**Background**

A regional education authority is tendering for a self-assembly robot car for secondary-school programming lessons. The product is a small line follower: it follows dark tape on a light floor and notices obstacles. Pupils build it, program it and later add modules of their own.

**Goals**

- Follow tape 20 to 25 mm wide at 0.4 m/s or more, also when the cells are nearly flat.
- Turn round inside a circle of 400 mm, and cross 3 degree ramps between track boards.
- Detect an upright obstacle from 0.1 to 2 m ahead.
- Carry 200 g of extra modules.
- Run for 2 hours on a charge at 7.4 V and a mean 5 W.

**Constraints**

- Volume: 500 kits a year. Price to the school: 60 euros without cells, with no large outlay before the first order.
- Storage tray: 280 x 230 x 120 mm inside. Mass ready to run: 550 g at most.
- Loads: a hand's 30 N down on the car, a finger's 10 N on the obstacle sensor, and 5 N on a line sensor when the car drives against something.
- Use: dry classrooms, on smooth floors and boards.
- The schools own protected 18650 cells, 65 to 70 mm long and up to 18.6 mm in diameter, with separate chargers.
- The course software runs on a 30-pin ESP32 DevKit, 52 x 28.5 mm, with two 15-way pin rows 25.4 mm apart.
- Pupils assemble it with screwdrivers, small spanners and cutters. All soldering is done before delivery. One switch must cut the cells off.
- The maker is a small teaching-equipment workshop with milling, sheet-metal work, plastic printing, woodwork, laser cutting and electronics assembly. Moulders, turners, board makers and component wholesalers supply it.

# The design

**What the track and the classroom ask**

I allow 480 g for the car, so with 200 g of modules it weighs 0.68 x 9.81 = 6.7 N. Taking 5 % rolling drag, a 3 degree ramp needs 0.33 + 0.35 = 0.68 N. On 65 mm wheels that is 0.68 x 0.0325 / 2 = 0.011 N m each. The drive is therefore easy. Pupils' hands, the ramp joints and the price shape the car more than the motors do.

**Two driven wheels and a trailing castor**

Steered front wheels would need a servo and linkage, and could not turn on the spot. Two separately driven wheels can. The axle lies 67.5 mm behind the deck's front edge, and the tyres' middles are 183 mm apart. The farthest point from the axle's middle is the castor roller, at 162.5 mm, so the car turns inside 325 mm.

A ball castor would be simpler, but a small ball catches at board joints. I take a swivel castor with a 25 mm roller, its pivot 137 mm behind the axle. The price is a sideways kick when the car reverses and the castor swings round. The cells and holder, 105 g, sit 96 mm behind the axle and keep the castor loaded.

**Gear motors that suit the price**

Metal gear motors with encoders would cost several times as much as the plastic TT type. Following tape needs no encoder, so the TT type wins: 48:1, 240 rpm at 6 V, 0.02 N m rated and 0.078 N m at stall. The ramp's 0.011 N m is within the rating.

An L298 bridge loses about 2 V. With the cells down to 6 V, the motors get 4 V and turn at 160 rpm, or 0.54 m/s unloaded. Stall torque is then 0.052 N m, so the ramp takes off about a fifth and leaves 0.43 m/s. Full cells give the motors 6.4 V, slightly above their 6 V, so the duty is limited to 93 % on freshly charged cells. Nothing on the car measures them, so pupils set this limit in the program after charging. On low cells the car needs full duty, so they lift the limit when it slows.

**One flat deck, lying on the gearboxes**

A moulded chassis would need a tool of perhaps 6,000 euros, or 12 euros on each of the first 500 kits. A flat deck needs no tool. In 3 mm aluminium it would weigh about 246 g against 68 g in MDF, and push the car past 550 g. Thinner aluminium would pass on mass, but it costs more and conducts under the soldered boards. So the deck is 3 mm MDF, 220 x 150 mm, laser-cut.

It rests on the gearboxes, 43.75 mm above the floor. The castor is 35 mm high, so a printed 8.75 mm spacer levels the deck.

A 30 N hand 72.5 mm behind the axle puts 30 x 72.5 / 150 = 14.5 N on the roller. The deck's moment is 14.5 x 77.5 = 1,124 N mm. Across a section with two 7.4 mm slots, 1,124 / (135.2 x 3² / 6) = 5.5 MPa, against roughly 20 MPa for thin MDF.

**Clamping the motors without brackets**

Two MDF tabs hang by their heads in the deck, one on each side of a gearbox, and two M3 x 30 screws clamp all three together. Bent steel brackets would add a material and a process. The tabs' screw holes are 3.6 mm, so the gearbox can be pushed up against the deck before tightening. The inner neck is 10.3 mm wide in a 10.2 mm slot, and wedges there.

The upper lock nut's corners can stand 0.7 mm above the deck's underside, so a 4.5 mm notch makes room. Outside, the screw heads clear the wheel by 78.5 - 77.4 = 1.1 mm.

**Line sensors: low enough to see, high enough for a ramp**

Two reflex sensors hang 41 mm apart, 8 mm outside the edges of 25 mm tape. They slide along the front slot for other widths. Their 27 mm posts leave 8.15 mm under the sensors, whose lowest front edge is 85.5 mm ahead of the axle: atan(8.15 / 85.5) = 5.4 degrees.

A hand on the front edge tips the car forward. Two printed skids in the deck's slanting slots, 4.25 mm above the floor, touch down before the sensors do. The front of their feet is 61.5 mm ahead of the axle: atan(4.25 / 61.5) = 4.0 degrees. By then the sensors have come down 85.5 x 4.25 / 61.5 = 5.9 mm, and 2.2 mm is left. With 30 mm posts the sensors would see better from 5.15 mm, but a skid would have only the ramp's spare 0.7 mm to touch down in.

The posts are printed lying down, so their layers run lengthwise. The weak place is the deck. A 5 N push gives 5 x 27.8 = 139 N mm, and the post bears on only about 4 mm² on each side of the slot. At 2.2 mm from the axis that means 63 N, or some 16 MPa before the screw's own clamping. The MDF may dent.

**The obstacle sensor**

An infrared sensor at this price reaches 2 m at best. The HC-SR04 ultrasonic ranger covers 20 to 4,000 mm. Its cans press into a PETG bracket past small barbs, without screws.

A finger's 10 N, 34 mm above the deck, gives 340 N mm. The foot is weakest through its screw hole: 340 / (16.6 x 3² / 6) = 13.7 MPa, across the printed layers. The hole's edge may see nearly twice that, close to what PETG bears across its layers. So the foot isn't shown to bear a finger, still less a crash: it has to be tested, and thickened if it cracks. A 9 mm washer spreads the screw's pull across the slot.

**Power, boards and leads**

Two cells in series hold 2 x 3.7 x 2.2 = 16.3 Wh, or 3.3 hours at 5 W. The holder's conical springs take up the 65 to 70 mm range of lengths.

The driver, shield and sensor boards are etched FR4, since they carry the circuits that join this controller to these motors and sensors. Each motor draws 1 A stalled, and the bridge allows 2 A. A resettable fuse for each motor holds 0.5 A and trips at 1 A. Even full cells at 93 % duty drive only 6.4 x 0.93 / 6 = 0.99 A through a jammed motor, so at any charge the motor may not trip it. It could then burn fingers, so the fuse must trip below the stall current at 4 V, 1 x 4 / 6 = 0.67 A. What its resistance costs in speed is to be tested, as is the heat of a motor jammed at part duty, which draws less. The ranger needs 5 V, so the shield divides its echo to 3.1 V for the controller.

Motor leads rise through 8 mm holes to screw terminals, and sensor leads through two windows to plugs. The wired switch, 7.9 x 13.2 mm, passes through a 10 x 14 mm window, so it can be soldered to the holder's lead before delivery.

**Printing the small mounts**

Spacers, posts, skids and bracket come to ten small pieces a car, or 5,000 a year. That is slow but workable on printers, and it saves five moulds. They are PETG, shaped to print without support. Wheels, castor, holder and motors are bought.

**Assembly and charging**

Tabs go in first, then motors, castor, skids and switch, with the cell holder hanging loose on its lead. The upper motor nut is tightened before the lower one, while an open spanner can still reach it from below. The ranger is pressed into its bracket on the bench. Boards, line sensors and wheels follow, then leads, holder and cells.

Two cable ties hold the holder and cells. They are cheap and secure, but must be cut and renewed whenever the cells come out for charging.

**Check against the brief**

- Tape, 20 to 25 mm: spacing suits it; the signal at 8 mm height is to be tested.
- Speed, 0.4 m/s: to be tested. The motors should give 0.43 m/s on the ramp with low cells, less what their fuses cost. At 6 V the 78M05 usual on such drivers would sag to about 4 V. Diode and controller board would leave 4 - 0.3 - 1.1 = 2.6 V, and the ESP32 needs at least 3 V. So the driver has a low-drop L4941, which needs about 0.5 V across it and still gives 5 V: 5 - 0.3 - 1.1 = 3.6 V, enough for the controller's 3.3 V.
- Turning circle, 400 mm: met, 325 mm.
- Ramp, 3 degrees: to be tested. The geometry allows 4.0 degrees, but at 3 degrees only 1.0 mm is left under the skids, and the hollow tyres sag a little under load.
- Obstacles, 0.1 to 2 m: within the module's rating; to be tested on the car.
- Payload, 200 g: met by calculation for the drive, with the weight taken at the deck's middle. The boards fill that middle, so the modules must sit beside them, and their room is to be tested.
- Running time, 2 hours: met by calculation, 3.3 hours with 2,200 mAh cells.
- Tray: met, 249 x 209 mm and about 105 mm high over the wire loops.
- Mass, 550 g: met by estimate, 480 g.
- Hand, 30 N: not yet shown. Only the deck, wheels and castor are worked out, for a hand on the middle of the deck. There the deck sees 5.5 MPa, and each wheel takes about 10 N, some 18 mm out on its acetal shaft, for about 18 MPa across the flats. The castor is rated for 10 kg. But a hand there can land on the boards, and what they bear on two screws each has still to be worked out. At the deck's edge beside a wheel, that wheel takes about 30 N and its shaft some 52 MPa, close to what acetal bears. Pressed at the front, the car tips onto its skids. Both are to be tested; a shaft that bends would call for motors with steel shafts. Towards a front corner, up to 30 x 67.5 / 57 = 36 N lands on one skid, whose 13 mm face spreads it over the deck. Without skids, 30 x 67.5 / 85.5 = 24 N could land on one sensor, where 5 N may already dent the deck. The car's own 4.7 N, about 100 mm behind the skids, keeps it from tipping further: 470 N mm against 30 x 10.5 = 315 N mm. Pressed midway between the skids, the deck may bend 30 x 102³ / (48 x 3,000 x 112.5) = 2.0 mm, if a strip 50 mm wide shares the load. That nearly uses up the sensors' 2.2 mm, on a guessed width that the front slot cuts through, so the deck's front needs a stiffening strip before release.
- Finger, 10 N: 13.7 MPa across layers, and only the barbs' grip keeps the cans from sliding out to the rear; to be tested. If they slide, a clip behind the board has to hold them.
- Line sensor, 5 N: to be tested; the deck may dent under the post. A 9 mm washer between them must spread the load, with the post 0.8 mm shorter; the model doesn't have it yet.
- Cells and controller: met; the holder takes 65 to 70 mm cells in 18.8 mm cradles, and the shield's socket rows are 25.4 mm apart.
- Tools and soldering: met; screws, nuts and ties need only the listed tools, and pupils join the leads by plugs and screw terminals.
- Dry classrooms: met; standard MDF is made for dry rooms.
- Switch: met; it breaks the positive lead. Without a fuse, a short would rely on the cells' own protection. So a 3 A fuse is soldered into that lead at the holder, under a shrink sleeve; stalled motors and boards draw 2 + 0.5 = 2.5 A. Once blown, it has to be replaced by the workshop.
- Price, 60 euros: not costed. The laser-cut MDF, printed mounts, TT motors and L298 serve it, but a priced parts list with assembly time has to show it.
- Outlay before the first order: not shown. No piece of our own needs a mould, but board set-up and first stock have to be quoted.

**Stalled motors**

Cutting off a jammed motor is missed at any charge, and is hardest on low cells. A fuse adds its resistance to the motor's 6 ohm, and so lowers both the stall current and the speed. At 1.3 ohm the stall current is 4 / 7.3 = 0.55 A, and the ramp takes 0.011 / (0.078 x 0.55) = 26 % off the 0.54 m/s, which leaves just 0.40 m/s. A fuse has to be found that stays below both 1.3 ohm and 0.55 A, and still holds while the car climbs. The model that follows doesn't have it, and that holds up the release: without it pupils could be burnt.

design.py (build123d, millimetres) builds the pieces and their assembly, and ends with product, the parts list, where each made piece names the folder of its shop programs. Its other words: bodies: what moves as one, the first standing still; joins: how the copies of a body hold; joints: a tree, each at 0 in the pose drawn; holds_by: the pair that keeps a setting, or hand, or load; couples: gears, screws, belts and cables; rolls: how it runs on the floor; cables: drawn only; order: each copy with the way it comes from, and how far; show: about six seconds of the product at work; along: threaded on before the wire is fixed; in_place: wound, tied or threaded where it sits; carries: the load of its use; yearly: how many are made in a year; spec: the ratings, loads, sizes and flows of such a product; drives: what moves each axis; tools: tool points with their payload. Part 1 of 3:

FILE: design.py
"""Two-wheel ESP32 line follower on an MDF deck. The front is at -y; the car's right side is at -x."""

import math

from build123d import *


UP = (Align.CENTER, Align.CENTER, Align.MIN)
DOWN = (Align.CENTER, Align.CENTER, Align.MAX)
SIDES = (-1, 1)  # right, left

# Screws: ISO 7045 M3 pan heads, ISO 4032 M3 nuts
M3, M3_CLEAR, M3_COARSE, M3_HEAD_D, M3_HEAD_H = 3, 3.2, 3.6, 5.6, 2.4
NUT_AF, NUT_H, LOCK_NUT_H = 5.5, 2.4, 4  # the motors' nuts are ISO 10511, with a nylon insert
MOTOR_SCREW_L, POST_SCREW_L, BOARD_SCREW_L, CASTOR_SCREW_L, BRACKET_SCREW_L, SINK_SCREW_L = 30, 40, 18, 16, 10, 6
WASHER_D, WASHER_T = 9, 0.8  # ISO 7093 M3, across the front slot under the ranger's bracket

# Tyre
TYRE_D, WHEEL_W, SEAM_W = 65, 26, 0.3
LUGS, LUG_H, CROWN_EDGE, LUG_DROP, GROOVE_DROP = 25, 1, 5.5, 0.6, 1.3
SHOULDER_LUG_L, SHOULDER_LUG_W = 5.2, 5
CHEVRON_L, CHEVRON_W, CHEVRON_SKEW, CHEVRON_GAP, LUG_STAGGER = 4.2, 5.4, 2.8, 1.2, 1.6
TREAD_WALL, SIDE_WALL, BEAD_GRIP, BEAD_INSET = 2, 2.6, 0.6, 0.3  # hollow, and stretched 2 % onto the rim

# Rim: z runs outward from its inner face
RIM_R, RIM_WALL, LIP_W, LIP_ROUND, RIM_FILLET = 26.2, 1.8, 2.5, 1, 0.6
BEAD_RIB_H, BEAD_RIB_W, BEAD_RIB_TOP = 1.2, 1.6, 1.2  # ribs inside the tyre's beads
LEDGE_R, LEDGE_T = 21.3, 1.5
SPOKES, SPOKE_Z, SPOKE_T, SPOKE_TIP_W, VALLEY_R, VALLEY_FILLET = 5, 22, 2.5, 4.4, 10.5, 6
WEB_T, WEB_H, WEB_FILLET = 1.5, 10, 0.4
DISH_R, DISH_FLOOR_R, DISH_Z, DISH_WALL, CAP_R, CAP_H = 9, 7.6, 21, 2, 4.5, 0.8
DIMPLE_R, DIMPLE_D = 15, 1.4
HUB_D, HUB_OUT, HUB_CORE_D, DRAFT = 9, 5, 3.4, 1
SOCKET_PLAY, SOCKET_GRIP, SOCKET_RIB_R = 0.1, 0.2, 0.3  # a crush rib on each flat

# TT gear motor: z is its shaft, from the back of the gearbox; the motor lies at -x
BOX_W, BOX_T, BOX_FRONT, BOX_REAR, BOX_CORNER, BOX_WALL = 22.5, 19, 11, -26, 5, 1.3
BOX_SPLIT, NECK_L, LUG_L, LUG_W, LUG_T = 8.5, 11.5, 5, 5, 2.8
MOUNT_X, MOUNT_PITCH, MOUNT_D = -20.5, 17.5, 3.1
BOX_SCREWS, BOX_SCREW_D, BOX_SCREW_L = [(-23.3, -5.6), (-23.3, 5.6)], 2, 14
SHAFT_D, SHAFT_FLATS, SHAFT_OUT, JOURNAL_D, COLLAR_H = 5.4, 3.7, 9, 3.4, 0.8
HOOK_X, HOOK_W, STRAP_W, STRAP_T = -32, 3, 6, 0.8
CAN_D, CAN_FLATS, CAN_L, CAN_WALL, END_CAP_L, NOSE_D, TAIL_D = 20, 15, 20, 0.5, 5, 6.2, 8
ROTOR_SHAFT_D, ROTOR_D, ROTOR_L, COMMUTATOR_D = 2, 12.6, 8, 3.6
MOTOR_TAG_X, MOTOR_TAG_Y, MOTOR_TAG_OUT = -48.5, 4.6, 10.5
CAP_GROOVE_W, CAP_GROOVE_H, CAN_TAB_L = 3, 1, 1.5
MODULE, PRESSURE_ANGLE, BACKLASH, GEAR_PIN_D, RUN_PLAY = 0.5, 20, 0.08, 2, 0.1
PINION_TEETH, CROWN_TEETH, PINION_SHIFT = 8, 24, 0.3  # tooth counts for 48:1
FIRST_MESH, LATER_MESH = (9, 36, 0.4), (15, 30, 0.15)  # pinion, wheel, profile shift
GEAR_PIN_X = -MODULE * (FIRST_MESH[0] + FIRST_MESH[1]) / 2
CROWN_Z, THIRD_Z, OUTPUT_Z = 4.7, 11.4, 14  # where these wheels begin
GEAR_RATIO = CROWN_TEETH / PINION_TEETH * FIRST_MESH[1] / FIRST_MESH[0] * (LATER_MESH[1] / LATER_MESH[0]) ** 2

# Deck and motor tabs
DECK_W, DECK_L, DECK_T, DECK_CORNER, SLOT_PLAY = 150, 220, 3, 25, 0.2
AXLE_Z = TYRE_D / 2
DECK_Z = AXLE_Z + BOX_W / 2  # the deck lies on the gearboxes
DECK_TOP = DECK_Z + DECK_T
TAB_Y, TAB_W, TAB_L, TAB_HEAD_W, TAB_HEAD_H, TAB_CORNER = -22, 10, 28.5, 17, 5.5, 2.2
TAB_GRIP = 0.1  # the neck widens under the head, and wedges in its slot
NUT_NOTCH = 4.5  # beside each inner tab, where the upper motor nut stands above the gearbox
BOX_X = DECK_W / 2 - DECK_T - BOX_T
AXLE_Y, WHEEL_X = TAB_Y + MOUNT_X, 78.5
FRONT_SLOT_Y, FRONT_SLOT_L, SHORT_SLOT_L = -103.5, 83.5, 7.4
SLANT_SLOT_AT, SLANT_SLOT_L = (59, -91.5), 26.5
CORNER_HOLE_AT, CORNER_HOLE_D = (65, 76), 4.5
LEAD_HOLE_AT, LEAD_HOLE_D = (37.5, 7), 8
SENSOR_WINDOW_AT, SENSOR_WINDOW = (29.5, -28.5), (10.5, 5)
POWER_WINDOW_Y, POWER_WINDOW = 53.5, (10, 14)
SPARE_HOLES, SPARE_SLOT = [(40.7, -65), (57.3, -65), (11.5, 69), (-11.5, 69)], (-13.3, 38.7)

# Castor: z = 0 is the top of its plate
CASTOR_Y, CASTOR_HOLES, CASTOR_HOLE_D, CASTOR_CORNER, CASTOR_WAIST_R = 94.5, (30, 24), 3.8, 4, 24
CASTOR_WINDOW, CASTOR_Z = (21.5, 25), 35
CASTOR_SPACER_H = DECK_Z - CASTOR_Z  # the height that levels the deck
CASTOR_SHEET, RACE_R, RACE_DROP, FORK_R, FORK_GAP, KINGPIN_D = 0.8, 14.5, 2, 11.5, 13.8, 6
BALLS, BALL_D, BALL_R = 20, 2.5, 9.4
FORK_Z = -RACE_DROP - CASTOR_SHEET - BALL_D
ROLLER_D, ROLLER_W, TRAIL, ROLLER_AXLE_D = 25, 13, 13, 4
ROLLER_Z = ROLLER_D / 2 - CASTOR_Z

# Cell holder, cells and ties
HOLDER_Y, HOLDER_L, HOLDER_W, HOLDER_H, HOLDER_WALL, HOLDER_END, HOLDER_ROUND = 53.5, 77, 41, 20, 1.3, 1.5, 4
HOLDER_INSIDE, HOLDER_WINDOW = HOLDER_L / 2 - HOLDER_END, (2.4, 5.5)
CELL_D, CELL_L, CELL_BUTTON_H = 18.6, 67.5, 2  # 18650 with a protection board under its sleeve
CRADLE_D, CELL_Y, PLUS_STUD_H = 18.8, 9.7, 0.8  # each bay takes an 18650 cell of 65 to 70
SPRING_WIRE, SPRING_TURNS, SPRING_BASE_R, SPRING_TIP_R, SPRING_FREE = 0.7, 4.5, 5.5, 2, 11  # 1 N/mm; the turns nest
SPRING_FITTED = 2 * HOLDER_INSIDE - PLUS_STUD_H - CELL_L  # it presses with 5 N: 3 N on the shortest cell, 8 N on the longest
CELL_Z = HOLDER_H - CELL_D / 2
HOLDER_LEAD_Y, HOLDER_LEAD_Z = 5.5, 4
TIE_X, TIE_W, TIE_T, TIE_HEAD = 26.5, 2.5, 1, (4.7, 4.6, 4.4)

# Toggle switch, M6 x 0.75 bush
SWITCH_AT, BUSH_D, BUSH_L, SWITCH_HOLE_D, SWITCH_NUT_AF, SWITCH_NUT_H = (-48.5, 91), 6, 9, 6.2, 8, 1.6
SWITCH_CASE, SWITCH_TAG_PITCH, SWITCH_TAG, SWITCH_TAG_L = (7.9, 13.2, 9.7), 4.7, (2, 0.8), 4.2
SWITCH_WING, SWITCH_GROOVE = (9, 3.6), (1.2, 1.6)
LEVER_PIVOT, LEVER_L, LEVER_D, LEVER_THROW = 6.9, 12.4, 2.8, 25
LEAD_D, JUMPER_D, SLEEVE_SECTION, SLEEVE_L = 1.4, 1.3, (3, 2.2), 8  # a shrink sleeve on each wired tag

# Ranger HC-SR04 and its bracket
RANGER_L, RANGER_W, EYE_D, EYE_H, EYE_PITCH = 45, 20, 16, 11, 26
EYE_BORE, EYE_GRIP, EYE_BARBS, EYE_BARB_Z, EYE_BARB_L = 16.5, 0.3, 3, 1, 2  # barbs that a thumb presses the cans over
CRYSTAL_DROP, CRYSTAL_SLOT = 7.2, (11, 4.4)
RANGER_PIN_Y, RANGER_PIN_Z = 8.3, -5.4
BRACKET_T, BRACKET_HEAD, BRACKET_CORNER, EYE_Z = 4, (50, 24), 5, 34
FOOT_W, FOOT_T, FOOT_L, FOOT_HOLE, NECK_W, WAIST_Z = 20, 3, 11.5, 7, 11, 10.5
BRACKET_Y = FRONT_SLOT_Y - FOOT_HOLE

# Printed hexagon posts and spacers
POST_AF, POST_BORE, SPACER_L, POST_X = 5.6, 3.4, 10, 20.5
POST_L = 27  # short enough for the sensors to stay off the floor when the skids touch it
SKID_AT, SKID_GAP, SKID_D, SKID_FOOT_D, SKID_BEVEL = (51, -99.5), 4.25, 13, 11, 1  # in the slanting slots; they clear a 3 degree ramp
SKID_L, SKID_RECESS = DECK_Z - SKID_GAP, (6.2, 6)  # the recess hides the screw's head
LEAD_IN = 0.3  # chamfer of the printed screw holes

# Boards; headers, sockets and plugs have the 2.54 mm pitch and 0.64 mm square pins
PCB_T, PITCH, PIN, PIN_HOLE_D, PIN_TAIL, PIN_OUT = 1.6, 2.54, 0.64, 1, 3, 6
BAR_H, SOCKET_H, PLUG_H, SHUNT_H, PIN_GRIP = 2.5, 8.5, 14, 6, 0.04
BOARD_Z = DECK_TOP + SPACER_L
BOARD_TOP = BOARD_Z + PCB_T


def row(count, x=0, y=0):
    """Pin places along x, from (x, y) on."""
    return [(x + k * PITCH, y) for k in range(count)]


def field(count, rows):
    return [p for k in range(rows) for p in row(count, 0, k * PITCH)]


def shifted(points, by):
    return [(x + by[0], y + by[1]) for x, y in points]


# Motor driver, about its middle
DRIVER_Y, DRIVER_SIZE, DRIVER_HOLE_PITCH = 7, 43, 37
DRIVER_SCREWS = [(s * DRIVER_HOLE_PITCH / 2, s * DRIVER_HOLE_PITCH / 2) for s in SIDES]
SINK_Y, SINK_W, SINK_H, SINK_BASE, SINK_BOSS, FIN_T, FIN_L, FLANGE_L, FIN_X = 12, 23, 25, 2.2, 3.2, 1.1, 9, 6.5, (2.7, 6.9)
SINK_PINS, SINK_PORT_D, SINK_PORT_WALL = [(s * 8.9, 3.1) for s in SIDES], 1.4, 3.6
SINK_PIN_D, SINK_PIN_IN, SINK_PIN_HOLE_D = 1.5, 6, 1.8  # knurled solder pins in the two ports
L298_W, L298_T, L298_TAB_T, L298_Z, L298_BODY_H, L298_H, L298_HOLE_Z = 20, 4.5, 1.6, 3.8, 10.7, 17.5, 18.5  # Multiwatt 15
L298_PINS = [((k - 7) * PITCH / 2, -4.6 if k % 2 else -4.6 - 2 * PITCH) for k in range(15)]
POLE_PITCH, TERMINAL_DEPTH, TERMINAL_H, TERMINAL_HOLE_D, WIRE_Z = 5, 7.6, 10, 1.3, 3.4
TERMINAL_SLIT, TERMINAL_PROBE_D = (0.5, 3.6, 2), 1
MOTOR_TERMINAL_AT, SUPPLY_TERMINAL_AT = (17.7, -6.4), (-7.9, -17.7)
LOGIC_AT, LOGIC_PINS = (1.5, -18.5), row(6) + [(0, PITCH), (5 * PITCH, PITCH)]
REGULATOR_LINK_AT = (-11.5, -11.2)
REGULATOR_AT, REGULATOR_BODY, REGULATOR_TAB_T = (3, -5), (6.6, 6.2, 1.8), 0.5  # DPAK

# Shield, from its front right corner; outline and holes of the Arduino Uno
SHIELD_AT = (-33.5, -91)
SHIELD_OUTLINE = [(0, 0), (65.3, 0), (65.3, 2.5), (68, 5.2), (68, 37.7), (65.3, 40.4), (65.3, 53.3), (0, 53.3)]
SHIELD_HOLES = [(14.4, 50.8), (65.2, 7.6), (13.2, 2.5), (65.2, 35.6)]  # the first two take screws
SOCKET_WAYS, SOCKET_X, SOCKET_Y, SOCKET_ROWS = 15, 24.9, 13.8, 10 * PITCH
SOCKETS_AT = [(SOCKET_X, SOCKET_Y), (SOCKET_X, SOCKET_Y + SOCKET_ROWS)]
FIELD_PINS, FIELDS_AT = field(13, 3), [(SOCKET_X + 2 * PITCH, 4.6), (SOCKET_X + 2 * PITCH, 43)]
BLOCK_PINS, BLOCKS_AT = field(4, 2), [(18.2, 5.5), (18.2, 44.3)]  # I2C, power
SELECT_AT = (10, 36.6)
JACK_AT, JACK_L, JACK_W, JACK_H, JACK_AXIS = (-4, 9), 14, 9, 11, 6.5
JACK_PINS, JACK_TURNS = [(13.5, 0), (7.5, 0), (10.5, -4.7)], (90, 90, 0)
JACK_LUG, JACK_SLOT = (2.4, 0.4), (3, 1)  # flat lugs of the DC-005 jack, and their plated slots

# ESP32 DevKit, about its middle
DEVKIT_L, DEVKIT_W, DEVKIT_HOLES, DEVKIT_PIN_X = 52, 28.5, (47, 23.4), -16.6
DEVKIT_PINS = [p for s in SIDES for p in row(SOCKET_WAYS, DEVKIT_PIN_X, s * SOCKET_ROWS / 2)]
DEVKIT_BUTTONS = [(-23, -7.6), (-23, 7.6)]

# Line sensor, about its screw hole
SENSOR_W, SENSOR_L, SENSOR_REAR = 14, 32, 7
SENSOR_Z = DECK_Z - POST_L - PCB_T
SENSOR_PINS, SENSOR_PIN_RISE, SENSOR_PLUG_TILT = row(4, -1.5 * PITCH, 5.2), 3.9, 8
TRIMMER_AT, TRIMMER_SIZE, TRIMMER_TICKS = (-3.2, -9.4), (6.6, 7, 4.8), 9
TRIMMER_PINS = [(0, PITCH), (PITCH, 0), (0, -PITCH)]  # 3362P: the wiper's pin stands to one side
OPTO_Y, OPTO_SIZE, BAFFLE_H, LENS_X, LENS_D = -22.3, (10.2, 5.8, 3.7), 1.7, 2.2, 2.9
OPTO_H, OPTO_LEAD_L = 7, 3.5  # TCRT5000, from the face that it stands on; it is seated right down on the board
OPTO_DROP = OPTO_H - BAFFLE_H - OPTO_SIZE[2]
OPTO_PINS = [(x, y) for x in (-2.75, 2.75) for y in (-PITCH / 2, PITCH / 2)]
OPTO_SPARE_HOLES = [(0, 0)] + [(x, y) for x in (-5.3, 5.3) for y in (-PITCH / 2, PITCH / 2)]


def polar(radius, degrees):
    return radius * math.cos(math.radians(degrees)), radius * math.sin(math.radians(degrees))


def poles(count):
    return [((k - (count - 1) / 2) * POLE_PITCH, 0) for k in range(count)]


# ---------------------------------------------------------------- chassis


def make_deck():
    with BuildPart() as deck:
        with BuildSketch() as plan:
            Rectangle(DECK_W, DECK_L)
            chamfer(plan.vertices(), DECK_CORNER)
        extrude(amount=DECK_T)
        with BuildSketch():  # alike on both sides
            with Locations((BOX_X - DECK_T / 2, TAB_Y), (DECK_W / 2 - DECK_T / 2, TAB_Y)):
                Rectangle(DECK_T + SLOT_PLAY, TAB_W + SLOT_PLAY)
            with Locations((BOX_X - DECK_T - NUT_NOTCH / 2, TAB_Y)):
                Rectangle(NUT_NOTCH, NUT_NOTCH)
            with Locations(SLANT_SLOT_AT):
                SlotOverall(SLANT_SLOT_L, M3_CLEAR, rotation=45)
            with Locations(SENSOR_WINDOW_AT):
                Rectangle(*SENSOR_WINDOW)
            with Locations(LEAD_HOLE_AT):
                Circle(LEAD_HOLE_D / 2)
            with Locations(*[(CORNER_HOLE_AT[0], s * CORNER_HOLE_AT[1]) for s in SIDES]):
                Circle(CORNER_HOLE_D / 2)
            with Locations(*[(TIE_X, HOLDER_Y + s * (HOLDER_W + M3_CLEAR) / 2) for s in SIDES]):
                SlotOverall(SHORT_SLOT_L, M3_CLEAR)
            with Locations(*[(DRIVER_HOLE_PITCH / 2, DRIVER_Y + s * DRIVER_HOLE_PITCH / 2) for s in SIDES]):
                SlotOverall(SHORT_SLOT_L, M3_CLEAR)  # for the driver
            mirror(about=Plane.YZ)
        extrude(amount=DECK_T, mode=Mode.SUBTRACT)
        with BuildSketch():
            with Locations((0, FRONT_SLOT_Y)):
                SlotOverall(FRONT_SLOT_L, M3_CLEAR)
            with Locations(*[Location(at, turn) for at, turn in zip(shifted(SHIELD_HOLES, SHIELD_AT), (90, 0, 0, 90))], SPARE_SLOT):
                SlotOverall(SHORT_SLOT_L, M3_CLEAR)
            with Locations((SWITCH_AT[0], POWER_WINDOW_Y)):
                Rectangle(*POWER_WINDOW)
            with Locations(SWITCH_AT):
                Circle(SWITCH_HOLE_D / 2)
            with Locations((0, CASTOR_Y)), GridLocations(*CASTOR_HOLES, 2, 2):
                Circle(M3_CLEAR / 2)
            with Locations(*SPARE_HOLES, *[(0, HOLDER_Y + s * CELL_Y) for s in SIDES]):
                Circle(M3_CLEAR / 2)
        extrude(amount=DECK_T, mode=Mode.SUBTRACT)
    return deck.part


def make_motor_tab():
    """A T whose head lies on the deck at y = 0."""
    with BuildPart() as tab:
        with BuildSketch() as shape:
            Rectangle(TAB_W, TAB_L, align=(Align.CENTER, Align.MAX))
            fillet(shape.vertices().group_by(Axis.Y)[0], TAB_CORNER)
            neck = (TAB_W + SLOT_PLAY + TAB_GRIP) / 2
            Polygon((-TAB_W / 2, -2 * DECK_T), (TAB_W / 2, -2 * DECK_T), (neck, -DECK_T), (neck, 0), (-neck, 0), (-neck, -DECK_T), align=None)
            RectangleRounded(TAB_HEAD_W, TAB_HEAD_H, TAB_CORNER, align=(Align.CENTER, Align.MIN))
            with Locations((0, AXLE_Z - DECK_TOP)), GridLocations(0, MOUNT_PITCH, 1, 2):
                Circle(M3_COARSE / 2, mode=Mode.SUBTRACT)  # room to set the gearbox up against the deck, and square
        extrude(amount=DECK_T)
    return tab.part


def make_ranger_bracket():
    """Its face lies on z = 0 and its foot on y = 0."""
    chin = EYE_Z - BRACKET_HEAD[1] / 2
    flare, step, rise = chin - WAIST_Z, (FOOT_W - NECK_W) / 2, WAIST_Z - FOOT_T
    sunk, barb = 0.3, (EYE_BORE - EYE_D + EYE_GRIP) / 2
    with BuildPart() as bracket:
        with BuildSketch():
            with BuildLine():
                Polyline((NECK_W / 2 + flare, chin), (0, chin), (0, 0), (FOOT_W / 2, 0), (FOOT_W / 2, FOOT_T))
                RadiusArc((FOOT_W / 2, FOOT_T), (NECK_W / 2, WAIST_Z), (step**2 + rise**2) / (2 * step))
                RadiusArc((NECK_W / 2, WAIST_Z), (NECK_W / 2 + flare, chin), flare)
            make_face()
            mirror(about=Plane.YZ)
            with Locations((0, EYE_Z)):
                RectangleRounded(*BRACKET_HEAD, BRACKET_CORNER)
        extrude(amount=BRACKET_T)
        with BuildSketch(Plane.XZ) as foot:
            Rectangle(FOOT_W, FOOT_L, align=(Align.CENTER, Align.MIN))
            fillet(foot.vertices().group_by(Axis.Y)[-1], FOOT_T)
            with Locations((0, FOOT_HOLE)):
                Circle(POST_BORE / 2, mode=Mode.SUBTRACT)
        extrude(amount=-FOOT_T)
        with Locations((0, EYE_Z)), GridLocations(EYE_PITCH, 0, 2, 1):
            Hole(EYE_BORE / 2)  # for the cans of the HC-SR04
        chamfer(bracket.edges().filter_by(GeomType.CIRCLE).filter_by(lambda e: e.is_closed and e.radius > M3).group_by(Axis.Z)[-1], 0.5)
        with Locations((0, EYE_Z, EYE_BARB_Z)), GridLocations(EYE_PITCH, 0, 2, 1), PolarLocations(EYE_BORE / 2 + sunk, EYE_BARBS, start_angle=90):
            Cone(sunk + barb, sunk + 0.05, EYE_BARB_L, align=UP)  # lead-in
            Cone(sunk + 0.05, sunk + barb, EYE_BARB_Z / 2, align=DOWN)  # prints without support
        with BuildSketch():
            with Locations((0, EYE_Z - CRYSTAL_DROP)):
                SlotOverall(*CRYSTAL_SLOT)
        extrude(amount=BRACKET_T, mode=Mode.SUBTRACT)
    return bracket.part


def hexagon_sleeve(length):
    with BuildPart() as sleeve:
        with BuildSketch():
            RegularPolygon(POST_AF / 2, 6, major_radius=False)
            Circle(POST_BORE / 2, mode=Mode.SUBTRACT)
        extrude(amount=length)
        chamfer(sleeve.edges().filter_by(GeomType.CIRCLE), LEAD_IN)
    return sleeve.part


def make_sensor_post():
    return hexagon_sleeve(POST_L)


def make_skid():
    """Its wide face lies on z = 0, against the deck; the foot points up, as it is printed."""
    with BuildPart() as skid:
        Cone(SKID_D / 2, SKID_FOOT_D / 2, SKID_L - SKID_BEVEL, align=UP)
        with Locations((0, 0, SKID_L - SKID_BEVEL)):
            Cone(SKID_FOOT_D / 2, SKID_FOOT_D / 2 - SKID_BEVEL, SKID_BEVEL, align=UP)
        Hole(POST_BORE / 2)
        with Locations((0, 0, SKID_L)):
            Cylinder(SKID_RECESS[0] / 2, SKID_RECESS[1], align=DOWN, mode=Mode.SUBTRACT)
    return skid.part


def make_board_spacer():
    return hexagon_sleeve(SPACER_L)


def castor_outline():
    """Four round ears with their holes, and a waist on each side."""
    x, y = CASTOR_HOLES[0] / 2, CASTOR_HOLES[1] / 2
    lean = math.degrees(math.asin(y / (CASTOR_WAIST_R + CASTOR_CORNER)))
    dx, dy = polar(CASTOR_CORNER, lean)
    with BuildSketch() as outline:
        with BuildLine():
            for s in SIDES:
                Line((-s * x, s * (y + CASTOR_CORNER)), (s * x, s * (y + CASTOR_CORNER)))
                RadiusArc((s * x, s * (y + CASTOR_CORNER)), (s * (x + dx), s * (y - dy)), CASTOR_CORNER)
                RadiusArc((s * (x + dx), s * (y - dy)), (s * (x + dx), s * (dy - y)), -CASTOR_WAIST_R)
                RadiusArc((s * (x + dx), s * (dy - y)), (s * x, -s * (y + CASTOR_CORNER)), CASTOR_CORNER)
        make_face()
        with GridLocations(*CASTOR_HOLES, 2, 2):
            Circle(CASTOR_HOLE_D / 2, mode=Mode.SUBTRACT)
    return outline.sketch


def make_castor_spacer():
    with BuildPart() as spacer:
        extrude(castor_outline(), CASTOR_SPACER_H, dir=(0, 0, 1))
        chamfer(spacer.edges().filter_by(lambda e: e.is_closed), LEAD_IN)
        with BuildSketch():
            RectangleRounded(*CASTOR_WINDOW, CASTOR_CORNER)
        extrude(amount=CASTOR_SPACER_H, mode=Mode.SUBTRACT)
    return spacer.part


# ---------------------------------------------------------------- wheels (bought)


def make_wheel_rim():
    slope = math.tan(math.radians(DRAFT))
    bore, ledge, face, back = RIM_R - RIM_WALL, SPOKE_Z - LEDGE_T, SPOKE_Z + SPOKE_T, DISH_Z - DISH_WALL
    socket_end = BOX_X + BOX_T + SHAFT_OUT - WHEEL_X
    lip, flank = RIM_R - LIP_W, (BEAD_RIB_W - BEAD_RIB_TOP) / 2
    with BuildPart() as rim:
        with BuildSketch(Plane.XZ) as barrel:  # with its lip, and the ledge that the spokes stand on
            Polygon((bore, 0), (RIM_R, 0), (RIM_R, WHEEL_W), (lip + 2 * slope * (WHEEL_W - SPOKE_Z), WHEEL_W), (lip, SPOKE_Z), (LEDGE_R, SPOKE_Z),
                    (LEDGE_R + slope * LEDGE_T, ledge), (bore - slope * ledge, ledge), align=None)
            fillet(barrel.vertices().group_by(Axis.Y)[-1].sort_by(Axis.X)[0], LIP_ROUND)
            fillet(barrel.vertices().filter_by(lambda v: v.X > lip - 0.1 and ledge - 0.1 < v.Y < SPOKE_Z + 0.1), RIM_FILLET)
            for z in (SIDE_WALL, WHEEL_W - SIDE_WALL - BEAD_RIB_W):
                Polygon((RIM_R, z), (RIM_R + BEAD_RIB_H, z + flank), (RIM_R + BEAD_RIB_H, z + BEAD_RIB_W - flank), (RIM_R, z + BEAD_RIB_W), align=None)
            fillet(barrel.vertices().filter_by(lambda v: abs(v.X - RIM_R) < 0.01 and 0.1 < v.Y < WHEEL_W - 0.1), RIM_FILLET / 2)
        revolve(axis=Axis.Z)
        with BuildSketch(Plane.XY.offset(SPOKE_Z)) as star:
            tip, half = bore + RIM_WALL / 2, math.degrees(SPOKE_TIP_W / 2 / bore)
            Polygon(*[polar(r, 360 * k / SPOKES + a) for k in range(SPOKES) for r, a in ((tip, -half), (tip, half), (VALLEY_R, 180 / SPOKES))], align=None)
            fillet(star.vertices().filter_by(lambda v: math.hypot(v.X, v.Y) < 2 * VALLEY_R), VALLEY_FILLET)
        extrude(amount=SPOKE_T, taper=2 * DRAFT)
        with BuildSketch(Plane.XY.offset(SPOKE_Z)):  # a web behind each spoke
            with PolarLocations((tip + HUB_CORE_D) / 2, SPOKES):
                Rectangle(tip - HUB_CORE_D, WEB_T)
        extrude(amount=-WEB_H, taper=0.7 * DRAFT)
        with BuildSketch(Plane.XZ) as hub:  # with the back of the dish
            Polygon((0, -HUB_OUT), (HUB_D / 2, -HUB_OUT), (HUB_D / 2 + 0.7 * slope * (HUB_OUT + back), back), (DISH_FLOOR_R + 1.2, back), (DISH_R + 1.2, SPOKE_Z), (0, SPOKE_Z), align=None)
            fillet(hub.vertices().group_by(Axis.Y)[1], RIM_FILLET)
        revolve(axis=Axis.Z)
        webs = rim.faces().filter_by(lambda f: abs(f.bounding_box().min.Z - SPOKE_Z + WEB_H) < 0.01 and f.area > WEB_H**2)
        fillet([e for f in webs for e in f.edges() if e.center().Z > SPOKE_Z - WEB_H + 0.5], WEB_FILLET)
        with BuildSketch(Plane.XZ) as dish:  # round the centre cap
            Polygon((0, DISH_Z + CAP_H), (CAP_R - 0.3, DISH_Z + CAP_H), (CAP_R, DISH_Z), (DISH_FLOOR_R, DISH_Z), (DISH_R, face), (0, face), align=None)
            fillet(dish.vertices().group_by(Axis.Y)[0], RIM_FILLET)
        revolve(axis=Axis.Z, mode=Mode.SUBTRACT)
        with Locations((0, 0, face)), PolarLocations(DIMPLE_R, SPOKES):
            Cone(DIMPLE_D / 4, DIMPLE_D / 2, 0.4, align=DOWN, mode=Mode.SUBTRACT)
        with BuildSketch(Plane.XY.offset(-HUB_OUT)):  # socket for the TT motor's 5.4 x 3.7 shaft
            Circle((SHAFT_D + SOCKET_PLAY) / 2)
            Rectangle(SHAFT_FLATS + SOCKET_PLAY, 2 * SHAFT_D, mode=Mode.INTERSECT)
            with GridLocations(SHAFT_FLATS - SOCKET_GRIP + 2 * SOCKET_RIB_R, 0, 2, 1):
                Circle(SOCKET_RIB_R, mode=Mode.SUBTRACT)
        extrude(amount=HUB_OUT + socket_end, mode=Mode.SUBTRACT)
        with Locations((0, 0, -HUB_OUT)):
            Cone(SHAFT_D / 2 + 0.5, SHAFT_FLATS / 2 - 0.3, 1.2, align=UP, mode=Mode.SUBTRACT)  # lead-in
        with Locations((0, 0, socket_end)):
            Cone(HUB_CORE_D / 2, HUB_CORE_D / 2 - 0.2, back - socket_end, align=UP, mode=Mode.SUBTRACT)  # cored out
    return rim.part


def tyre_blank(crown_r, drop):
    """A ring with a crowned face and bevelled shoulders."""
    shoulder, bead, bevel = crown_r - drop, RIM_R - BEAD_GRIP, 0.7
    with BuildPart() as blank:
        with BuildSketch(Plane.XZ):
            with BuildLine():
                side = [(shoulder, bevel), (shoulder - bevel, 0), (bead + SIDE_WALL, 0), (bead, BEAD_INSET)]
                Polyline(*side, *[(r, WHEEL_W - z) for r, z in side[::-1]])
                crown = Line((crown_r, CROWN_EDGE), (crown_r, WHEEL_W - CROWN_EDGE))
                TangentArc(crown @ 0, (shoulder, bevel), tangent=(0, -1))
                TangentArc(crown @ 1, (shoulder, WHEEL_W - bevel), tangent=(0, 1))
            make_face()
        revolve(axis=Axis.Z)
    return blank.part


def make_tyre():
    groove_r, middle = TYRE_D / 2 - LUG_H, WHEEL_W / 2
    with BuildPart() as lugs:  # one pitch of the tread: two shoulder blocks and a chevron
        with BuildSketch(Plane.YZ.offset(groove_r - TREAD_WALL - LUG_H)):
            for s in SIDES:
                y, inner, outer = s * LUG_STAGGER / 2, middle + s * CHEVRON_GAP / 2, middle + s * (CHEVRON_GAP / 2 + CHEVRON_W)
                corners = [(y, inner), (y - CHEVRON_SKEW, outer), (y - CHEVRON_SKEW - CHEVRON_L, outer), (y - CHEVRON_L, inner)]
                Polygon(*shifted(corners[::s], (CHEVRON_L - 0.7, 0)), align=None)
                with Locations((y - 1, middle + s * middle)):
                    Rectangle(SHOULDER_LUG_L, 2 * SHOULDER_LUG_W)
        extrude(amount=TREAD_WALL + 3 * LUG_H)
        add(tyre_blank(TYRE_D / 2, LUG_DROP), mode=Mode.INTERSECT)
    with BuildPart() as tyre:
        add(tyre_blank(groove_r, GROOVE_DROP))
        with PolarLocations(0, LUGS):
            add(lugs.part)
        with Locations((0, 0, middle)):
            Cylinder(groove_r + SEAM_W, SEAM_W)  # the mould's seam
            Cylinder(groove_r - TREAD_WALL, WHEEL_W - 2 * SIDE_WALL, mode=Mode.SUBTRACT)
    return tyre.part


# ---------------------------------------------------------------- TT gear motor (bought)

MOTOR_FACE = Plane.YZ.offset(BOX_REAR).shift_origin((BOX_REAR, 0, BOX_SPLIT))  # the can lies behind it


def flatted(diameter, flats):
    with BuildSketch() as section:
        Circle(diameter / 2)
        Rectangle(diameter, flats, mode=Mode.INTERSECT)
    return section.sketch


def tooth_half_angle(teeth, shift, radius):
    """Half an involute tooth's width at that radius, in degrees."""
    pressure, pitch_r = math.radians(PRESSURE_ANGLE), MODULE * teeth / 2
    local = math.acos(min(pitch_r * math.cos(pressure) / radius, 1))
    thickness = MODULE * (math.pi / 2 + 2 * shift * math.tan(pressure)) - BACKLASH / 2
    return math.degrees(thickness / (2 * pitch_r) + math.tan(pressure) - pressure - math.tan(local) + local)


def spur(teeth, shift, first_tooth=0):
    pitch_r = MODULE * teeth / 2
    root, tip = pitch_r + MODULE * (shift - 1.25), pitch_r + MODULE * (shift + 1)
    start = max(pitch_r * math.cos(math.radians(PRESSURE_ANGLE)), root + 0.1)
    flank = [(r, tooth_half_angle(teeth, shift, r)) for r in (root, start, (start + tip) / 2, tip)]
    with BuildSketch() as gear:
        with BuildLine():
            for k in range(teeth):
                at = first_tooth + 360 * k / teeth
                rising, falling = [polar(r, at - a) for r, a in flank], [polar(r, at + a) for r, a in flank[::-1]]
                Line(*rising[:2])
                ThreePointArc(*rising[1:])
                Line(rising[-1], falling[0])
                ThreePointArc(*falling[:3])
                Polyline(*falling[2:], polar(root, at + 360 / teeth - flank[0][1]))
        make_face()
    return gear.sketch


def gearbox_half(side):
    """The base (-1) or the lid (1); they part in the plane of the motor's axis."""
    with BuildPart() as box:
        with BuildSketch() as plan:
            with Locations(((BOX_FRONT + BOX_REAR) / 2, 0)):
                Rectangle(BOX_FRONT - BOX_REAR, BOX_W)
            fillet(plan.vertices().group_by(Axis.X)[-1], BOX_CORNER)
        extrude(amount=BOX_T)
        with BuildSketch(Plane.XY.offset(BOX_WALL)):
            add(plan.sketch)
            offset(amount=-BOX_WALL)
            with Locations((MOUNT_X, -MOUNT_PITCH / 2), (MOUNT_X, MOUNT_PITCH / 2), *BOX_SCREWS):
                Circle(2.4, mode=Mode.SUBTRACT)  # screw bosses
        extrude(amount=BOX_T - 2 * BOX_WALL, mode=Mode.SUBTRACT)
        with BuildSketch(MOTOR_FACE):  # neck round the motor
            add(flatted(BOX_W - 0.2, 2 * BOX_SPLIT))
            add(flatted(CAN_D, CAN_FLATS), mode=Mode.SUBTRACT)
        extrude(amount=-NECK_L)
        with Locations(MOTOR_FACE):
            Cylinder(NOSE_D / 2, 2 * BOX_WALL, align=UP, mode=Mode.SUBTRACT)
        with Locations((BOX_FRONT + LUG_L / 2, 0, BOX_SPLIT)):
            Box(LUG_L, LUG_W, LUG_T)
            Cylinder(1.2, LUG_T, mode=Mode.SUBTRACT)
        with Locations((HOOK_X, 0, -0.8), (HOOK_X, 0, 2 * BOX_SPLIT + 0.8)):
            Box(2, HOOK_W, 1.6)  # hooks for the strap
        with Locations((0, 0, BOX_T)):
            Cylinder(3.6, COLLAR_H, align=UP)
            with Locations((GEAR_PIN_X, 0)):
                Cylinder(2, 2, align=UP)  # locating peg, and socket of the gear pin
        with Locations((GEAR_PIN_X, 0, BOX_T / 2)):
            Cylinder(GEAR_PIN_D / 2, BOX_T - 1, mode=Mode.SUBTRACT)
        with Locations((MOUNT_X, 0)), GridLocations(0, MOUNT_PITCH, 1, 2):
            Hole(MOUNT_D / 2)
        with Locations(*[(x, y, BOX_T) for x, y in BOX_SCREWS]):
            CounterBoreHole(BOX_SCREW_D / 2, 1.8, 1.5, BOX_SCREW_L + 2.5)
        split(bisect_by=Plane.XY.offset(BOX_SPLIT), keep=Keep.TOP if side > 0 else Keep.BOTTOM)
        Cylinder(((SHAFT_D if side > 0 else JOURNAL_D) + RUN_PLAY) / 2, 3 * BOX_T, mode=Mode.SUBTRACT)  # greased plain bearing
    return box.part


def make_gearbox_base():
    return gearbox_half(-1)


def make_gearbox_lid():
    return gearbox_half(1)


def make_gearbox_screws():
    with BuildPart() as screws:
        with Locations(*[(x, y, BOX_T - 1.5) for x, y in BOX_SCREWS]):
            Cylinder(BOX_SCREW_D / 2, BOX_SCREW_L, align=DOWN)
            Cylinder(1.7, 1.3, align=UP)
    return screws.part


def make_gear_pin():
    with BuildPart() as pin:
        with Locations((GEAR_PIN_X, 0, BOX_T / 2)):
            Cylinder(GEAR_PIN_D / 2, BOX_T - 1)
    return pin.part


def crown_tooth_section(radius):
    """The rack tooth that the motor's pinion meets at that radius of the crown, about the motor's axis."""
    rolling = radius * PINION_TEETH / CROWN_TEETH
    slope = math.tan(math.acos(MODULE * PINION_TEETH / 2 * math.cos(math.radians(PRESSURE_ANGLE)) / rolling))
    half = rolling * (math.pi / PINION_TEETH - math.radians(tooth_half_angle(PINION_TEETH, PINION_SHIFT, rolling))) - BACKLASH / 2
    tip, root = [MODULE * (PINION_TEETH / 2 + PINION_SHIFT + h) for h in (-0.8, 1.25)]
    widths = [(min(half + slope * (depth - rolling), 0.47 * math.tau * radius / CROWN_TEETH), depth) for depth in (root, tip)]
    with BuildSketch(Plane.YZ.offset(radius)) as section:
        Polygon(*[(w, BOX_SPLIT - d) for w, d in widths], *[(-w, BOX_SPLIT - d) for w, d in widths[::-1]], align=None)
    return section.sketch


def make_crown_gear():
    """Crown wheel and first pinion; it runs on the gear pin."""
    inner, outer = MODULE * CROWN_TEETH / 2 - 0.1, MODULE * CROWN_TEETH / 2 + 0.8
    disc_top = BOX_SPLIT - MODULE * (PINION_TEETH / 2 + PINION_SHIFT + 1.25)
    with BuildPart() as tooth:
        loft([crown_tooth_section(inner), crown_tooth_section(outer)])
    with BuildPart() as gear:
        with BuildSketch(Plane.XY.offset(BOX_WALL + RUN_PLAY)):
            add(spur(FIRST_MESH[0], FIRST_MESH[2]))
        extrude(amount=CROWN_Z - BOX_WALL - RUN_PLAY)
        with Locations((0, 0, CROWN_Z)):
            Cylinder(outer + 0.1, disc_top - CROWN_Z, align=UP)
            Cylinder(GEAR_PIN_D, THIRD_Z - RUN_PLAY - CROWN_Z, align=UP)
        with PolarLocations(0, CROWN_TEETH, start_angle=180 / CROWN_TEETH):
            add(tooth.part)
        Hole((GEAR_PIN_D + RUN_PLAY) / 2)
    return gear.part


def make_second_gear():
    """It runs free on the output shaft's journal."""
    foot, wheel_top, pinion_foot = BOX_WALL + RUN_PLAY, CROWN_Z - 0.4, THIRD_Z - 0.4
    with BuildPart() as gear:
        with BuildSketch(Plane.XY.offset(foot + 0.3)):
            add(spur(FIRST_MESH[1], -FIRST_MESH[2], 180 + 180 / FIRST_MESH[1]))
        extrude(amount=wheel_top - foot - 0.3)
        with Locations((0, 0, foot)):
            Cylinder(3, pinion_foot - foot, align=UP)
        with BuildSketch(Plane.XY.offset(pinion_foot)):
            add(spur(LATER_MESH[0], LATER_MESH[2], 180 + 180 / LATER_MESH[0]))
        extrude(amount=OUTPUT_Z - RUN_PLAY - pinion_foot)
        Hole((JOURNAL_D + RUN_PLAY) / 2)
    return gear.part


def make_third_gear():
    """It runs on the gear pin, above the crown gear."""
    wheel_top = OUTPUT_Z - 0.3
    with BuildPart() as gear:
        with BuildSketch(Plane.XY.offset(THIRD_Z)):
            add(spur(LATER_MESH[1], -LATER_MESH[2]))
        extrude(amount=wheel_top - THIRD_Z)
        with BuildSketch(Plane.XY.offset(wheel_top)):
            add(spur(LATER_MESH[0], LATER_MESH[2]))
        extrude(amount=BOX_T - BOX_WALL - RUN_PLAY - wheel_top)
        Hole((GEAR_PIN_D + RUN_PLAY) / 2)
    return gear.part


def make_output_gear():
    wheel_top, flats_from = BOX_T - BOX_WALL - RUN_PLAY, BOX_T + COLLAR_H + 0.4
    with BuildPart() as gear:
        with BuildSketch(Plane.XY.offset(OUTPUT_Z)):
            add(spur(LATER_MESH[1], -LATER_MESH[2], 180 + 180 / LATER_MESH[1]))
        extrude(amount=wheel_top - OUTPUT_Z)
        Cylinder(JOURNAL_D / 2, OUTPUT_Z, align=UP)
        with Locations((0, 0, wheel_top)):
            Cylinder(SHAFT_D / 2, flats_from - wheel_top, align=UP)
        with BuildSketch(Plane.XY.offset(flats_from)):
            add(flatted(SHAFT_D, SHAFT_FLATS), rotation=90)
        extrude(amount=BOX_T + SHAFT_OUT - flats_from)
        with Locations((0, 0, BOX_T + SHAFT_OUT)):
            Hole(0.9, 7)
    return gear.part


# The motor's pieces: z is its shaft, from the can's front face
ROTOR_Z = -CAN_L / 2 + 0.5


def make_motor_can():
    with BuildPart() as can:
        extrude(flatted(CAN_D, CAN_FLATS), -CAN_L)
        with BuildSketch(Plane.XY.offset(-CAN_WALL)):
            add(flatted(CAN_D - 2 * CAN_WALL, CAN_FLATS - 2 * CAN_WALL))
        extrude(amount=-CAN_L, mode=Mode.SUBTRACT)
        with Locations((0, 0, -CAN_L)), GridLocations(CAN_D - CAP_GROOVE_H - 0.2, 0, 2, 1):
            Box(CAP_GROOVE_H - 0.2, CAP_GROOVE_W, CAN_TAB_L, align=DOWN)  # tabs bent into the cap's grooves
        Cylinder(NOSE_D / 2, 1.7, align=UP)  # holds the front bush
        Hole((ROTOR_SHAFT_D + RUN_PLAY / 2) / 2)
    return can.part


def make_motor_magnets():
    with BuildPart() as magnets:
        with BuildSketch(Plane.XY.offset(ROTOR_Z)):
            add(flatted(CAN_D - 2 * CAN_WALL, ROTOR_D - 1))
            Circle(ROTOR_D / 2 + 0.4, mode=Mode.SUBTRACT)
        extrude(amount=ROTOR_L / 2 + 1.5, both=True)
    return magnets.part


def make_motor_brushes():
    """Two leaves beside the commutator, whose ends stand out as solder tags."""
    with BuildPart() as brushes:
        with BuildSketch(Plane.XY.offset(MOTOR_TAG_X - BOX_REAR)):
            near = COMMUTATOR_D / 2 + 0.03
            Polygon((near, 1.5), (near, -2), (MOTOR_TAG_Y - 0.15, -6), (MOTOR_TAG_Y - 0.15, -MOTOR_TAG_OUT), (MOTOR_TAG_Y + 0.15, -MOTOR_TAG_OUT),
                    (MOTOR_TAG_Y + 0.15, -5.9), (near + 0.3, -1.9), (near + 0.3, 1.5), align=None)
            mirror(about=Plane.YZ)
        extrude(amount=1, both=True)
    return brushes.part


def make_motor_cap():
    with BuildPart() as cap:
        with BuildSketch(Plane.XY.offset(-CAN_L)):
            add(flatted(CAN_D, CAN_FLATS))
        extrude(amount=-END_CAP_L)
        chamfer(cap.edges().group_by(Axis.Z)[0], 0.8)
        with BuildSketch(Plane.XY.offset(-CAN_L)):
            add(flatted(CAN_D - 3, CAN_FLATS - 3))
        extrude(amount=1 - END_CAP_L, mode=Mode.SUBTRACT)
        with Locations((0, 0, -CAN_L)), GridLocations(CAN_D, 0, 2, 1):
            Box(2 * CAP_GROOVE_H, CAP_GROOVE_W, END_CAP_L, align=DOWN, mode=Mode.SUBTRACT)
        with Locations((0, 0, -CAN_L - END_CAP_L)):
            Cylinder(TAIL_D / 2, 2, align=DOWN)
        Hole((ROTOR_SHAFT_D + RUN_PLAY / 2) / 2)
        add(make_motor_brushes(), mode=Mode.SUBTRACT)
    return cap.part


def make_motor_rotor():
    """Shaft, three-pole lamination stack and commutator."""
    with BuildPart() as rotor:
        with BuildSketch(Plane.XY.offset(ROTOR_Z)):
            Circle(ROTOR_D / 2)
            Circle(ROTOR_D / 2 - 1, mode=Mode.SUBTRACT)
            with PolarLocations(ROTOR_D / 2, 3, start_angle=60):
                Rectangle(3, 2, mode=Mode.SUBTRACT)
            with PolarLocations(ROTOR_D / 4 - 0.3, 3):
                Rectangle(ROTOR_D / 2 - 0.6, 1.6)
            Circle(1.8)
        extrude(amount=ROTOR_L / 2, both=True)
        with Locations((0, 0, 9.5)):
            Cylinder(ROTOR_SHAFT_D / 2, CAN_L + END_CAP_L + 12.5, align=DOWN)
        with Locations((0, 0, 1 + RUN_PLAY - CAN_L - END_CAP_L)):
            Cylinder(COMMUTATOR_D / 2, 6, align=UP)
        with Locations((0, 0, -CAN_WALL - RUN_PLAY)):
            Cylinder(1.6, 1.5, align=DOWN)  # thrust collar
    return rotor.part


def make_motor_windings():
    with BuildPart() as windings:
        with Locations((0, 0, ROTOR_Z)), PolarLocations(3.3, 3):
            Box(2.8, 4.2, ROTOR_L + 3)
            Box(2.8, 1.6, ROTOR_L, mode=Mode.SUBTRACT)
    return windings.part


def make_motor_pinion():
    with BuildPart() as pinion:
        with BuildSketch(Plane.XY.offset(5)):
            add(spur(PINION_TEETH, PINION_SHIFT))
            Circle(ROTOR_SHAFT_D / 2 - 0.02, mode=Mode.SUBTRACT)
        extrude(amount=4.5)
    return pinion.part


def make_motor_strap():
    hook, end = HOOK_X - BOX_REAR, -CAN_L - END_CAP_L
    with BuildPart() as strap:
        with BuildSketch(Plane.YZ) as band:
            with Locations((0, end - STRAP_T)):
                Rectangle(2 * (BOX_SPLIT + STRAP_T), hook + 3 - end + STRAP_T, align=(Align.CENTER, Align.MIN))
            fillet(band.vertices().group_by(Axis.Y)[0], 2)
            with Locations((0, end)):
                RectangleRounded(2 * BOX_SPLIT, -2 * end, 2 - STRAP_T, align=(Align.CENTER, Align.MIN), mode=Mode.SUBTRACT)
        extrude(amount=STRAP_W / 2, both=True)
        with Locations((0, 0, end)):
            Cylinder(TAIL_D / 2 + 2, STRAP_T, align=DOWN)
        Hole(TAIL_D / 2)
        with Locations((0, 0, hook)):
            Box(HOOK_W, BOX_W, 2, mode=Mode.SUBTRACT)
    return strap.part


# ---------------------------------------------------------------- swivel castor (bought)


def make_castor_plate():
    floor = -RACE_DROP - CASTOR_SHEET
    with BuildPart() as plate:
        extrude(castor_outline(), CASTOR_SHEET, dir=(0, 0, -1))
        with Locations((0, 0, -CASTOR_SHEET)):
            Cone(RACE_R - RACE_DROP, RACE_R, RACE_DROP, align=DOWN)
        with Locations((0, 0, floor)):
            Cylinder(BALL_R - BALL_D / 2 - RUN_PLAY, BALL_D / 2, align=DOWN)  # keeps the balls on their circle
        Cone(RACE_R - RACE_DROP - 0.3, RACE_R - 0.3, RACE_DROP, align=DOWN, mode=Mode.SUBTRACT)
        Hole(KINGPIN_D / 2)
    return plate.part


def make_castor_rivet():
    head = FORK_Z - CASTOR_SHEET - RUN_PLAY
    with BuildPart() as rivet:
        with Locations((0, 0, -RACE_DROP)):
            Cylinder(KINGPIN_D / 2, -RACE_DROP - head, align=DOWN)
            Cone(4.5, 3.8, 1, align=UP)
        with Locations((0, 0, head)):
            Cone(5, 5.5, 1.2, align=DOWN)
    return rivet.part


def make_castor_balls():
    with BuildPart() as balls:
        with Locations((0, 0, FORK_Z + BALL_D / 2)), PolarLocations(BALL_R, BALLS):
            Sphere(BALL_D / 2)
    return balls.part

def make_castor_fork():
    with BuildPart() as fork:
        with BuildSketch(Plane.XY.offset(FORK_Z)) as plan:
            Circle(FORK_R)
            Rectangle(FORK_GAP + 2 * CASTOR_SHEET, 2 * TRAIL, align=(Align.CENTER, Align.MIN))
            Circle(FORK_R - CASTOR_SHEET, mode=Mode.SUBTRACT)
            Rectangle(FORK_GAP, 2 * TRAIL, align=(Align.CENTER, Align.MIN), mode=Mode.SUBTRACT)
        extrude(amount=-ROLLER_D)
        with BuildSketch(Plane.YZ) as side:
            Polygon((-FORK_R - 1, FORK_Z), (-FORK_R - 1, FORK_Z - 3), (-2, FORK_Z - 6), (TRAIL - 2, ROLLER_Z - 4.5), (TRAIL + 6, ROLLER_Z - 4.5), (FORK_R, FORK_Z), align=None)
            fillet(side.vertices().group_by(Axis.Y)[0], 3.5)
        extrude(amount=FORK_R + 1, both=True, mode=Mode.INTERSECT)
        with Locations((0, 0, FORK_Z - CASTOR_SHEET)):  # crown, with a skirt round the balls
            Cylinder(FORK_R, CASTOR_SHEET + BALL_D - 0.4, align=UP)
            Cylinder(KINGPIN_D / 2 + RUN_PLAY, CASTOR_SHEET, align=UP, mode=Mode.SUBTRACT)
        with Locations((0, 0, FORK_Z)):
            Cylinder(FORK_R - CASTOR_SHEET, BALL_D, align=UP, mode=Mode.SUBTRACT)
        with Locations((0, TRAIL, ROLLER_Z)):
            Cylinder(ROLLER_AXLE_D / 2, 2 * FORK_R, rotation=(0, 90, 0), mode=Mode.SUBTRACT)
    return fork.part


def make_castor_axle():
    with BuildPart() as axle:
        Cylinder(ROLLER_AXLE_D / 2, FORK_GAP + 2 * CASTOR_SHEET)
        for s, radius, height in ((1, 4.5, 2), (-1, 3, 1.4)):  # its domed head, and its upset end
            cheek = s * (FORK_GAP / 2 + CASTOR_SHEET)
            with BuildSketch(Plane.XZ):
                with BuildLine():
                    Polyline((0, cheek + s * height), (0, cheek), (radius, cheek))
                    TangentArc((0, cheek + s * height), (radius, cheek), tangent=(1, 0))
                make_face()
            revolve(axis=Axis.Z)
    return axle.part


def make_castor_roller():
    with BuildPart() as roller:
        with BuildSketch(Plane.XZ):
            bore, edge, half = ROLLER_AXLE_D / 2 + RUN_PLAY, ROLLER_D / 2 - 1, ROLLER_W / 2
            side = [(edge, half), (edge - 2, half), (edge - 2.5, 2), (4.5, 2), (4, half + 0.2), (bore, half + 0.2)]
            with BuildLine():
                Polyline(*side, *[(r, -z) for r, z in side[::-1]])
                ThreePointArc((edge, -half), (ROLLER_D / 2, 0), (edge, half))
            make_face()
            with Locations((ROLLER_D / 2, 0)):
                Rectangle(SEAM_W, SEAM_W, mode=Mode.SUBTRACT)  # the mould's seam
        revolve(axis=Axis.Z)
    return roller.part


# ---------------------------------------------------------------- supply (bought)


def make_cell_holder():
    with BuildPart() as tray:
        with BuildSketch(Plane.YZ) as end:
            Rectangle(HOLDER_W, HOLDER_H, align=(Align.CENTER, Align.MIN))
            fillet(end.vertices().group_by(Axis.Y)[-1], HOLDER_ROUND)
        extrude(amount=HOLDER_L / 2, both=True)
        with Locations((0, 0, HOLDER_H - CELL_D)):
            Box(2 * HOLDER_INSIDE, HOLDER_W - 2 * HOLDER_WALL, CELL_D, align=UP, mode=Mode.SUBTRACT)
            Box(CELL_L - 8, HOLDER_W - 2 * HOLDER_WALL, CELL_D / 3, align=UP)
        with Locations((0, 0, CELL_Z + (CRADLE_D - CELL_D) / 2)), GridLocations(0, 2 * CELL_Y, 1, 2):  # cradles for two 18650 cells
            Cylinder(CRADLE_D / 2, CELL_L, rotation=(0, 90, 0), mode=Mode.SUBTRACT)
        with BuildSketch(Plane.XZ):  # the long walls dip for the fingers and at the springs
            with Locations((0, HOLDER_H)):
                RectangleRounded(22, 14, 3)
                with GridLocations(2 * HOLDER_INSIDE - 7, 0, 2, 1):
                    RectangleRounded(7, 11, 2.5)
        extrude(amount=HOLDER_W, both=True, mode=Mode.SUBTRACT)
        with Locations((0, 0, CELL_Z)), GridLocations(0, 2 * CELL_Y, 1, 2):
            CounterBoreHole(M3_CLEAR / 2, M3_HEAD_D / 2, CELL_D / 2 + 0.5)
        with GridLocations(2 * HOLDER_INSIDE - HOLDER_WINDOW[0], 2 * CELL_Y, 2, 2):  # windows under the contacts
            Box(*HOLDER_WINDOW, CELL_Z, align=UP, mode=Mode.SUBTRACT)
        with Locations((0, 0, CELL_Z)), GridLocations(HOLDER_L, 2 * CELL_Y, 2, 2):  # eyelets of the contacts
            Cylinder(3.6, 1.2, rotation=(0, 90, 0), mode=Mode.SUBTRACT)
            Cylinder(1.3, 2 * HOLDER_END, rotation=(0, 90, 0), mode=Mode.SUBTRACT)
        with Locations((-HOLDER_L / 2, 0, HOLDER_LEAD_Z)), GridLocations(0, 2 * HOLDER_LEAD_Y, 1, 2):
            Cylinder(1.3, 2 * HOLDER_END, rotation=(0, 90, 0), mode=Mode.SUBTRACT)
    return tray.part


def make_cell_contacts():
    """A stud for each plus, a conical spring for each minus, a link at +x and two lead tags at -x."""
    foot = SPRING_WIRE / 2 + 0.15
    rise, taper = SPRING_FITTED - foot, SPRING_BASE_R - SPRING_TIP_R
    coil = Helix(math.hypot(rise, taper) / SPRING_TURNS, rise, SPRING_BASE_R, center=(0, 0, foot), cone_angle=-math.degrees(math.atan(taper / rise)))
    with BuildPart() as spring:  # as the cell squeezes it from its free length, with the wire's middle on the cell's end
        with BuildSketch(Plane(coil @ 0, z_dir=coil % 0)):
            Circle(SPRING_WIRE / 2)
        sweep(path=coil, is_frenet=True)
    with BuildPart() as contacts:
        for s in SIDES:
            for y in SIDES:
                with Locations(Plane((s * HOLDER_INSIDE, y * CELL_Y, CELL_Z), z_dir=(-s, 0, 0))):
                    Cylinder(1.3, HOLDER_END - 0.6, align=DOWN)
                    with Locations((0, 0, 0.6 - HOLDER_END)):
                        Cylinder(2.2, 0.5, align=DOWN)
                        Cylinder(0.9, 1.2, mode=Mode.SUBTRACT)  # hollow eyelet
                    if s == y:
                        Cylinder(3.5, PLUS_STUD_H, align=UP)
                    else:
                        Cylinder(6.2, 0.4, align=UP)
                        add(spring.part)
        with Locations((HOLDER_INSIDE - 0.15, 0, CELL_Z)):
            Box(0.3, 2 * CELL_Y, 1)
        with Locations(*[(0.15 - HOLDER_INSIDE, s * (HOLDER_LEAD_Y + 1.5), HOLDER_LEAD_Z - 1) for s in SIDES]):
            Box(0.3, 3.6, CELL_Z - HOLDER_LEAD_Z + 1, align=UP)
    return contacts.part


def make_cell():
    with BuildPart() as cell:
        Cylinder(CELL_D / 2, CELL_L - CELL_BUTTON_H, align=UP)
        fillet(cell.edges().filter_by(GeomType.CIRCLE), 0.8)
        with Locations((0, 0, CELL_L - CELL_BUTTON_H - 3.5)):
            Torus(CELL_D / 2 + 0.3, 0.9, mode=Mode.SUBTRACT)  # the bead under its cap
        Cylinder(3.3, CELL_L, align=UP)
    return cell.part


def make_cable_tie():
    """Closed round the holder and the deck under it."""
    with BuildSketch() as bundle:
        with Locations((0, -DECK_T)):
            Rectangle(HOLDER_W, HOLDER_H + DECK_T, align=(Align.CENTER, Align.MIN))
        fillet(bundle.vertices().group_by(Axis.Y)[-1], HOLDER_ROUND)
    with BuildPart() as tie:
        with BuildSketch(Plane.YZ):
            add(bundle.sketch)
            offset(amount=TIE_T)
            add(bundle.sketch, mode=Mode.SUBTRACT)
        extrude(amount=TIE_W / 2, both=True)
        with Locations((0, HOLDER_W / 2 + TIE_HEAD[1] / 2, HOLDER_H - 1.6)):
            Box(*TIE_HEAD)
            with Locations((0, TIE_HEAD[1] / 2, 1)):
                Box(TIE_W, 4, TIE_T)  # the clipped tail
    return tie.part


def make_switch_bush():
    with BuildPart() as bush:
        Box(*SWITCH_CASE[:2], 0.6, align=DOWN)
        with GridLocations(SWITCH_CASE[0] - 0.2, 0, 2, 1):
            Box(0.2, *SWITCH_WING, align=DOWN)  # the frame's wings hold the case
        Cylinder(BUSH_D / 2, BUSH_L, align=UP)
        chamfer(bush.edges().group_by(Axis.Z)[-1], 0.4)
        with Locations((0, 0, LEVER_PIVOT)):
            Sphere(2.15, mode=Mode.SUBTRACT)
            Cylinder(1.7, BUSH_L, align=UP, mode=Mode.SUBTRACT)
    return bush.part


def make_switch_case():
    with BuildPart() as case:
        with Locations((0, 0, -0.6)):
            Box(SWITCH_CASE[0] - 0.4, SWITCH_CASE[1] - 0.4, SWITCH_CASE[2] - 0.6, align=DOWN)
        chamfer(case.edges().group_by(Axis.Z)[0], 0.5)
        with Locations((0, 0, -SWITCH_WING[1])), GridLocations(SWITCH_CASE[0] - 0.4, SWITCH_TAG_PITCH, 2, 2):
            Box(*SWITCH_GROOVE, SWITCH_CASE[2], align=DOWN, mode=Mode.SUBTRACT)
    return case.part


def make_switch_tags():
    with BuildPart() as tags:
        with Locations((0, 0, -SWITCH_CASE[2])), GridLocations(0, SWITCH_TAG_PITCH, 1, 3):
            Box(*SWITCH_TAG, SWITCH_TAG_L, align=DOWN)
    return tags.part
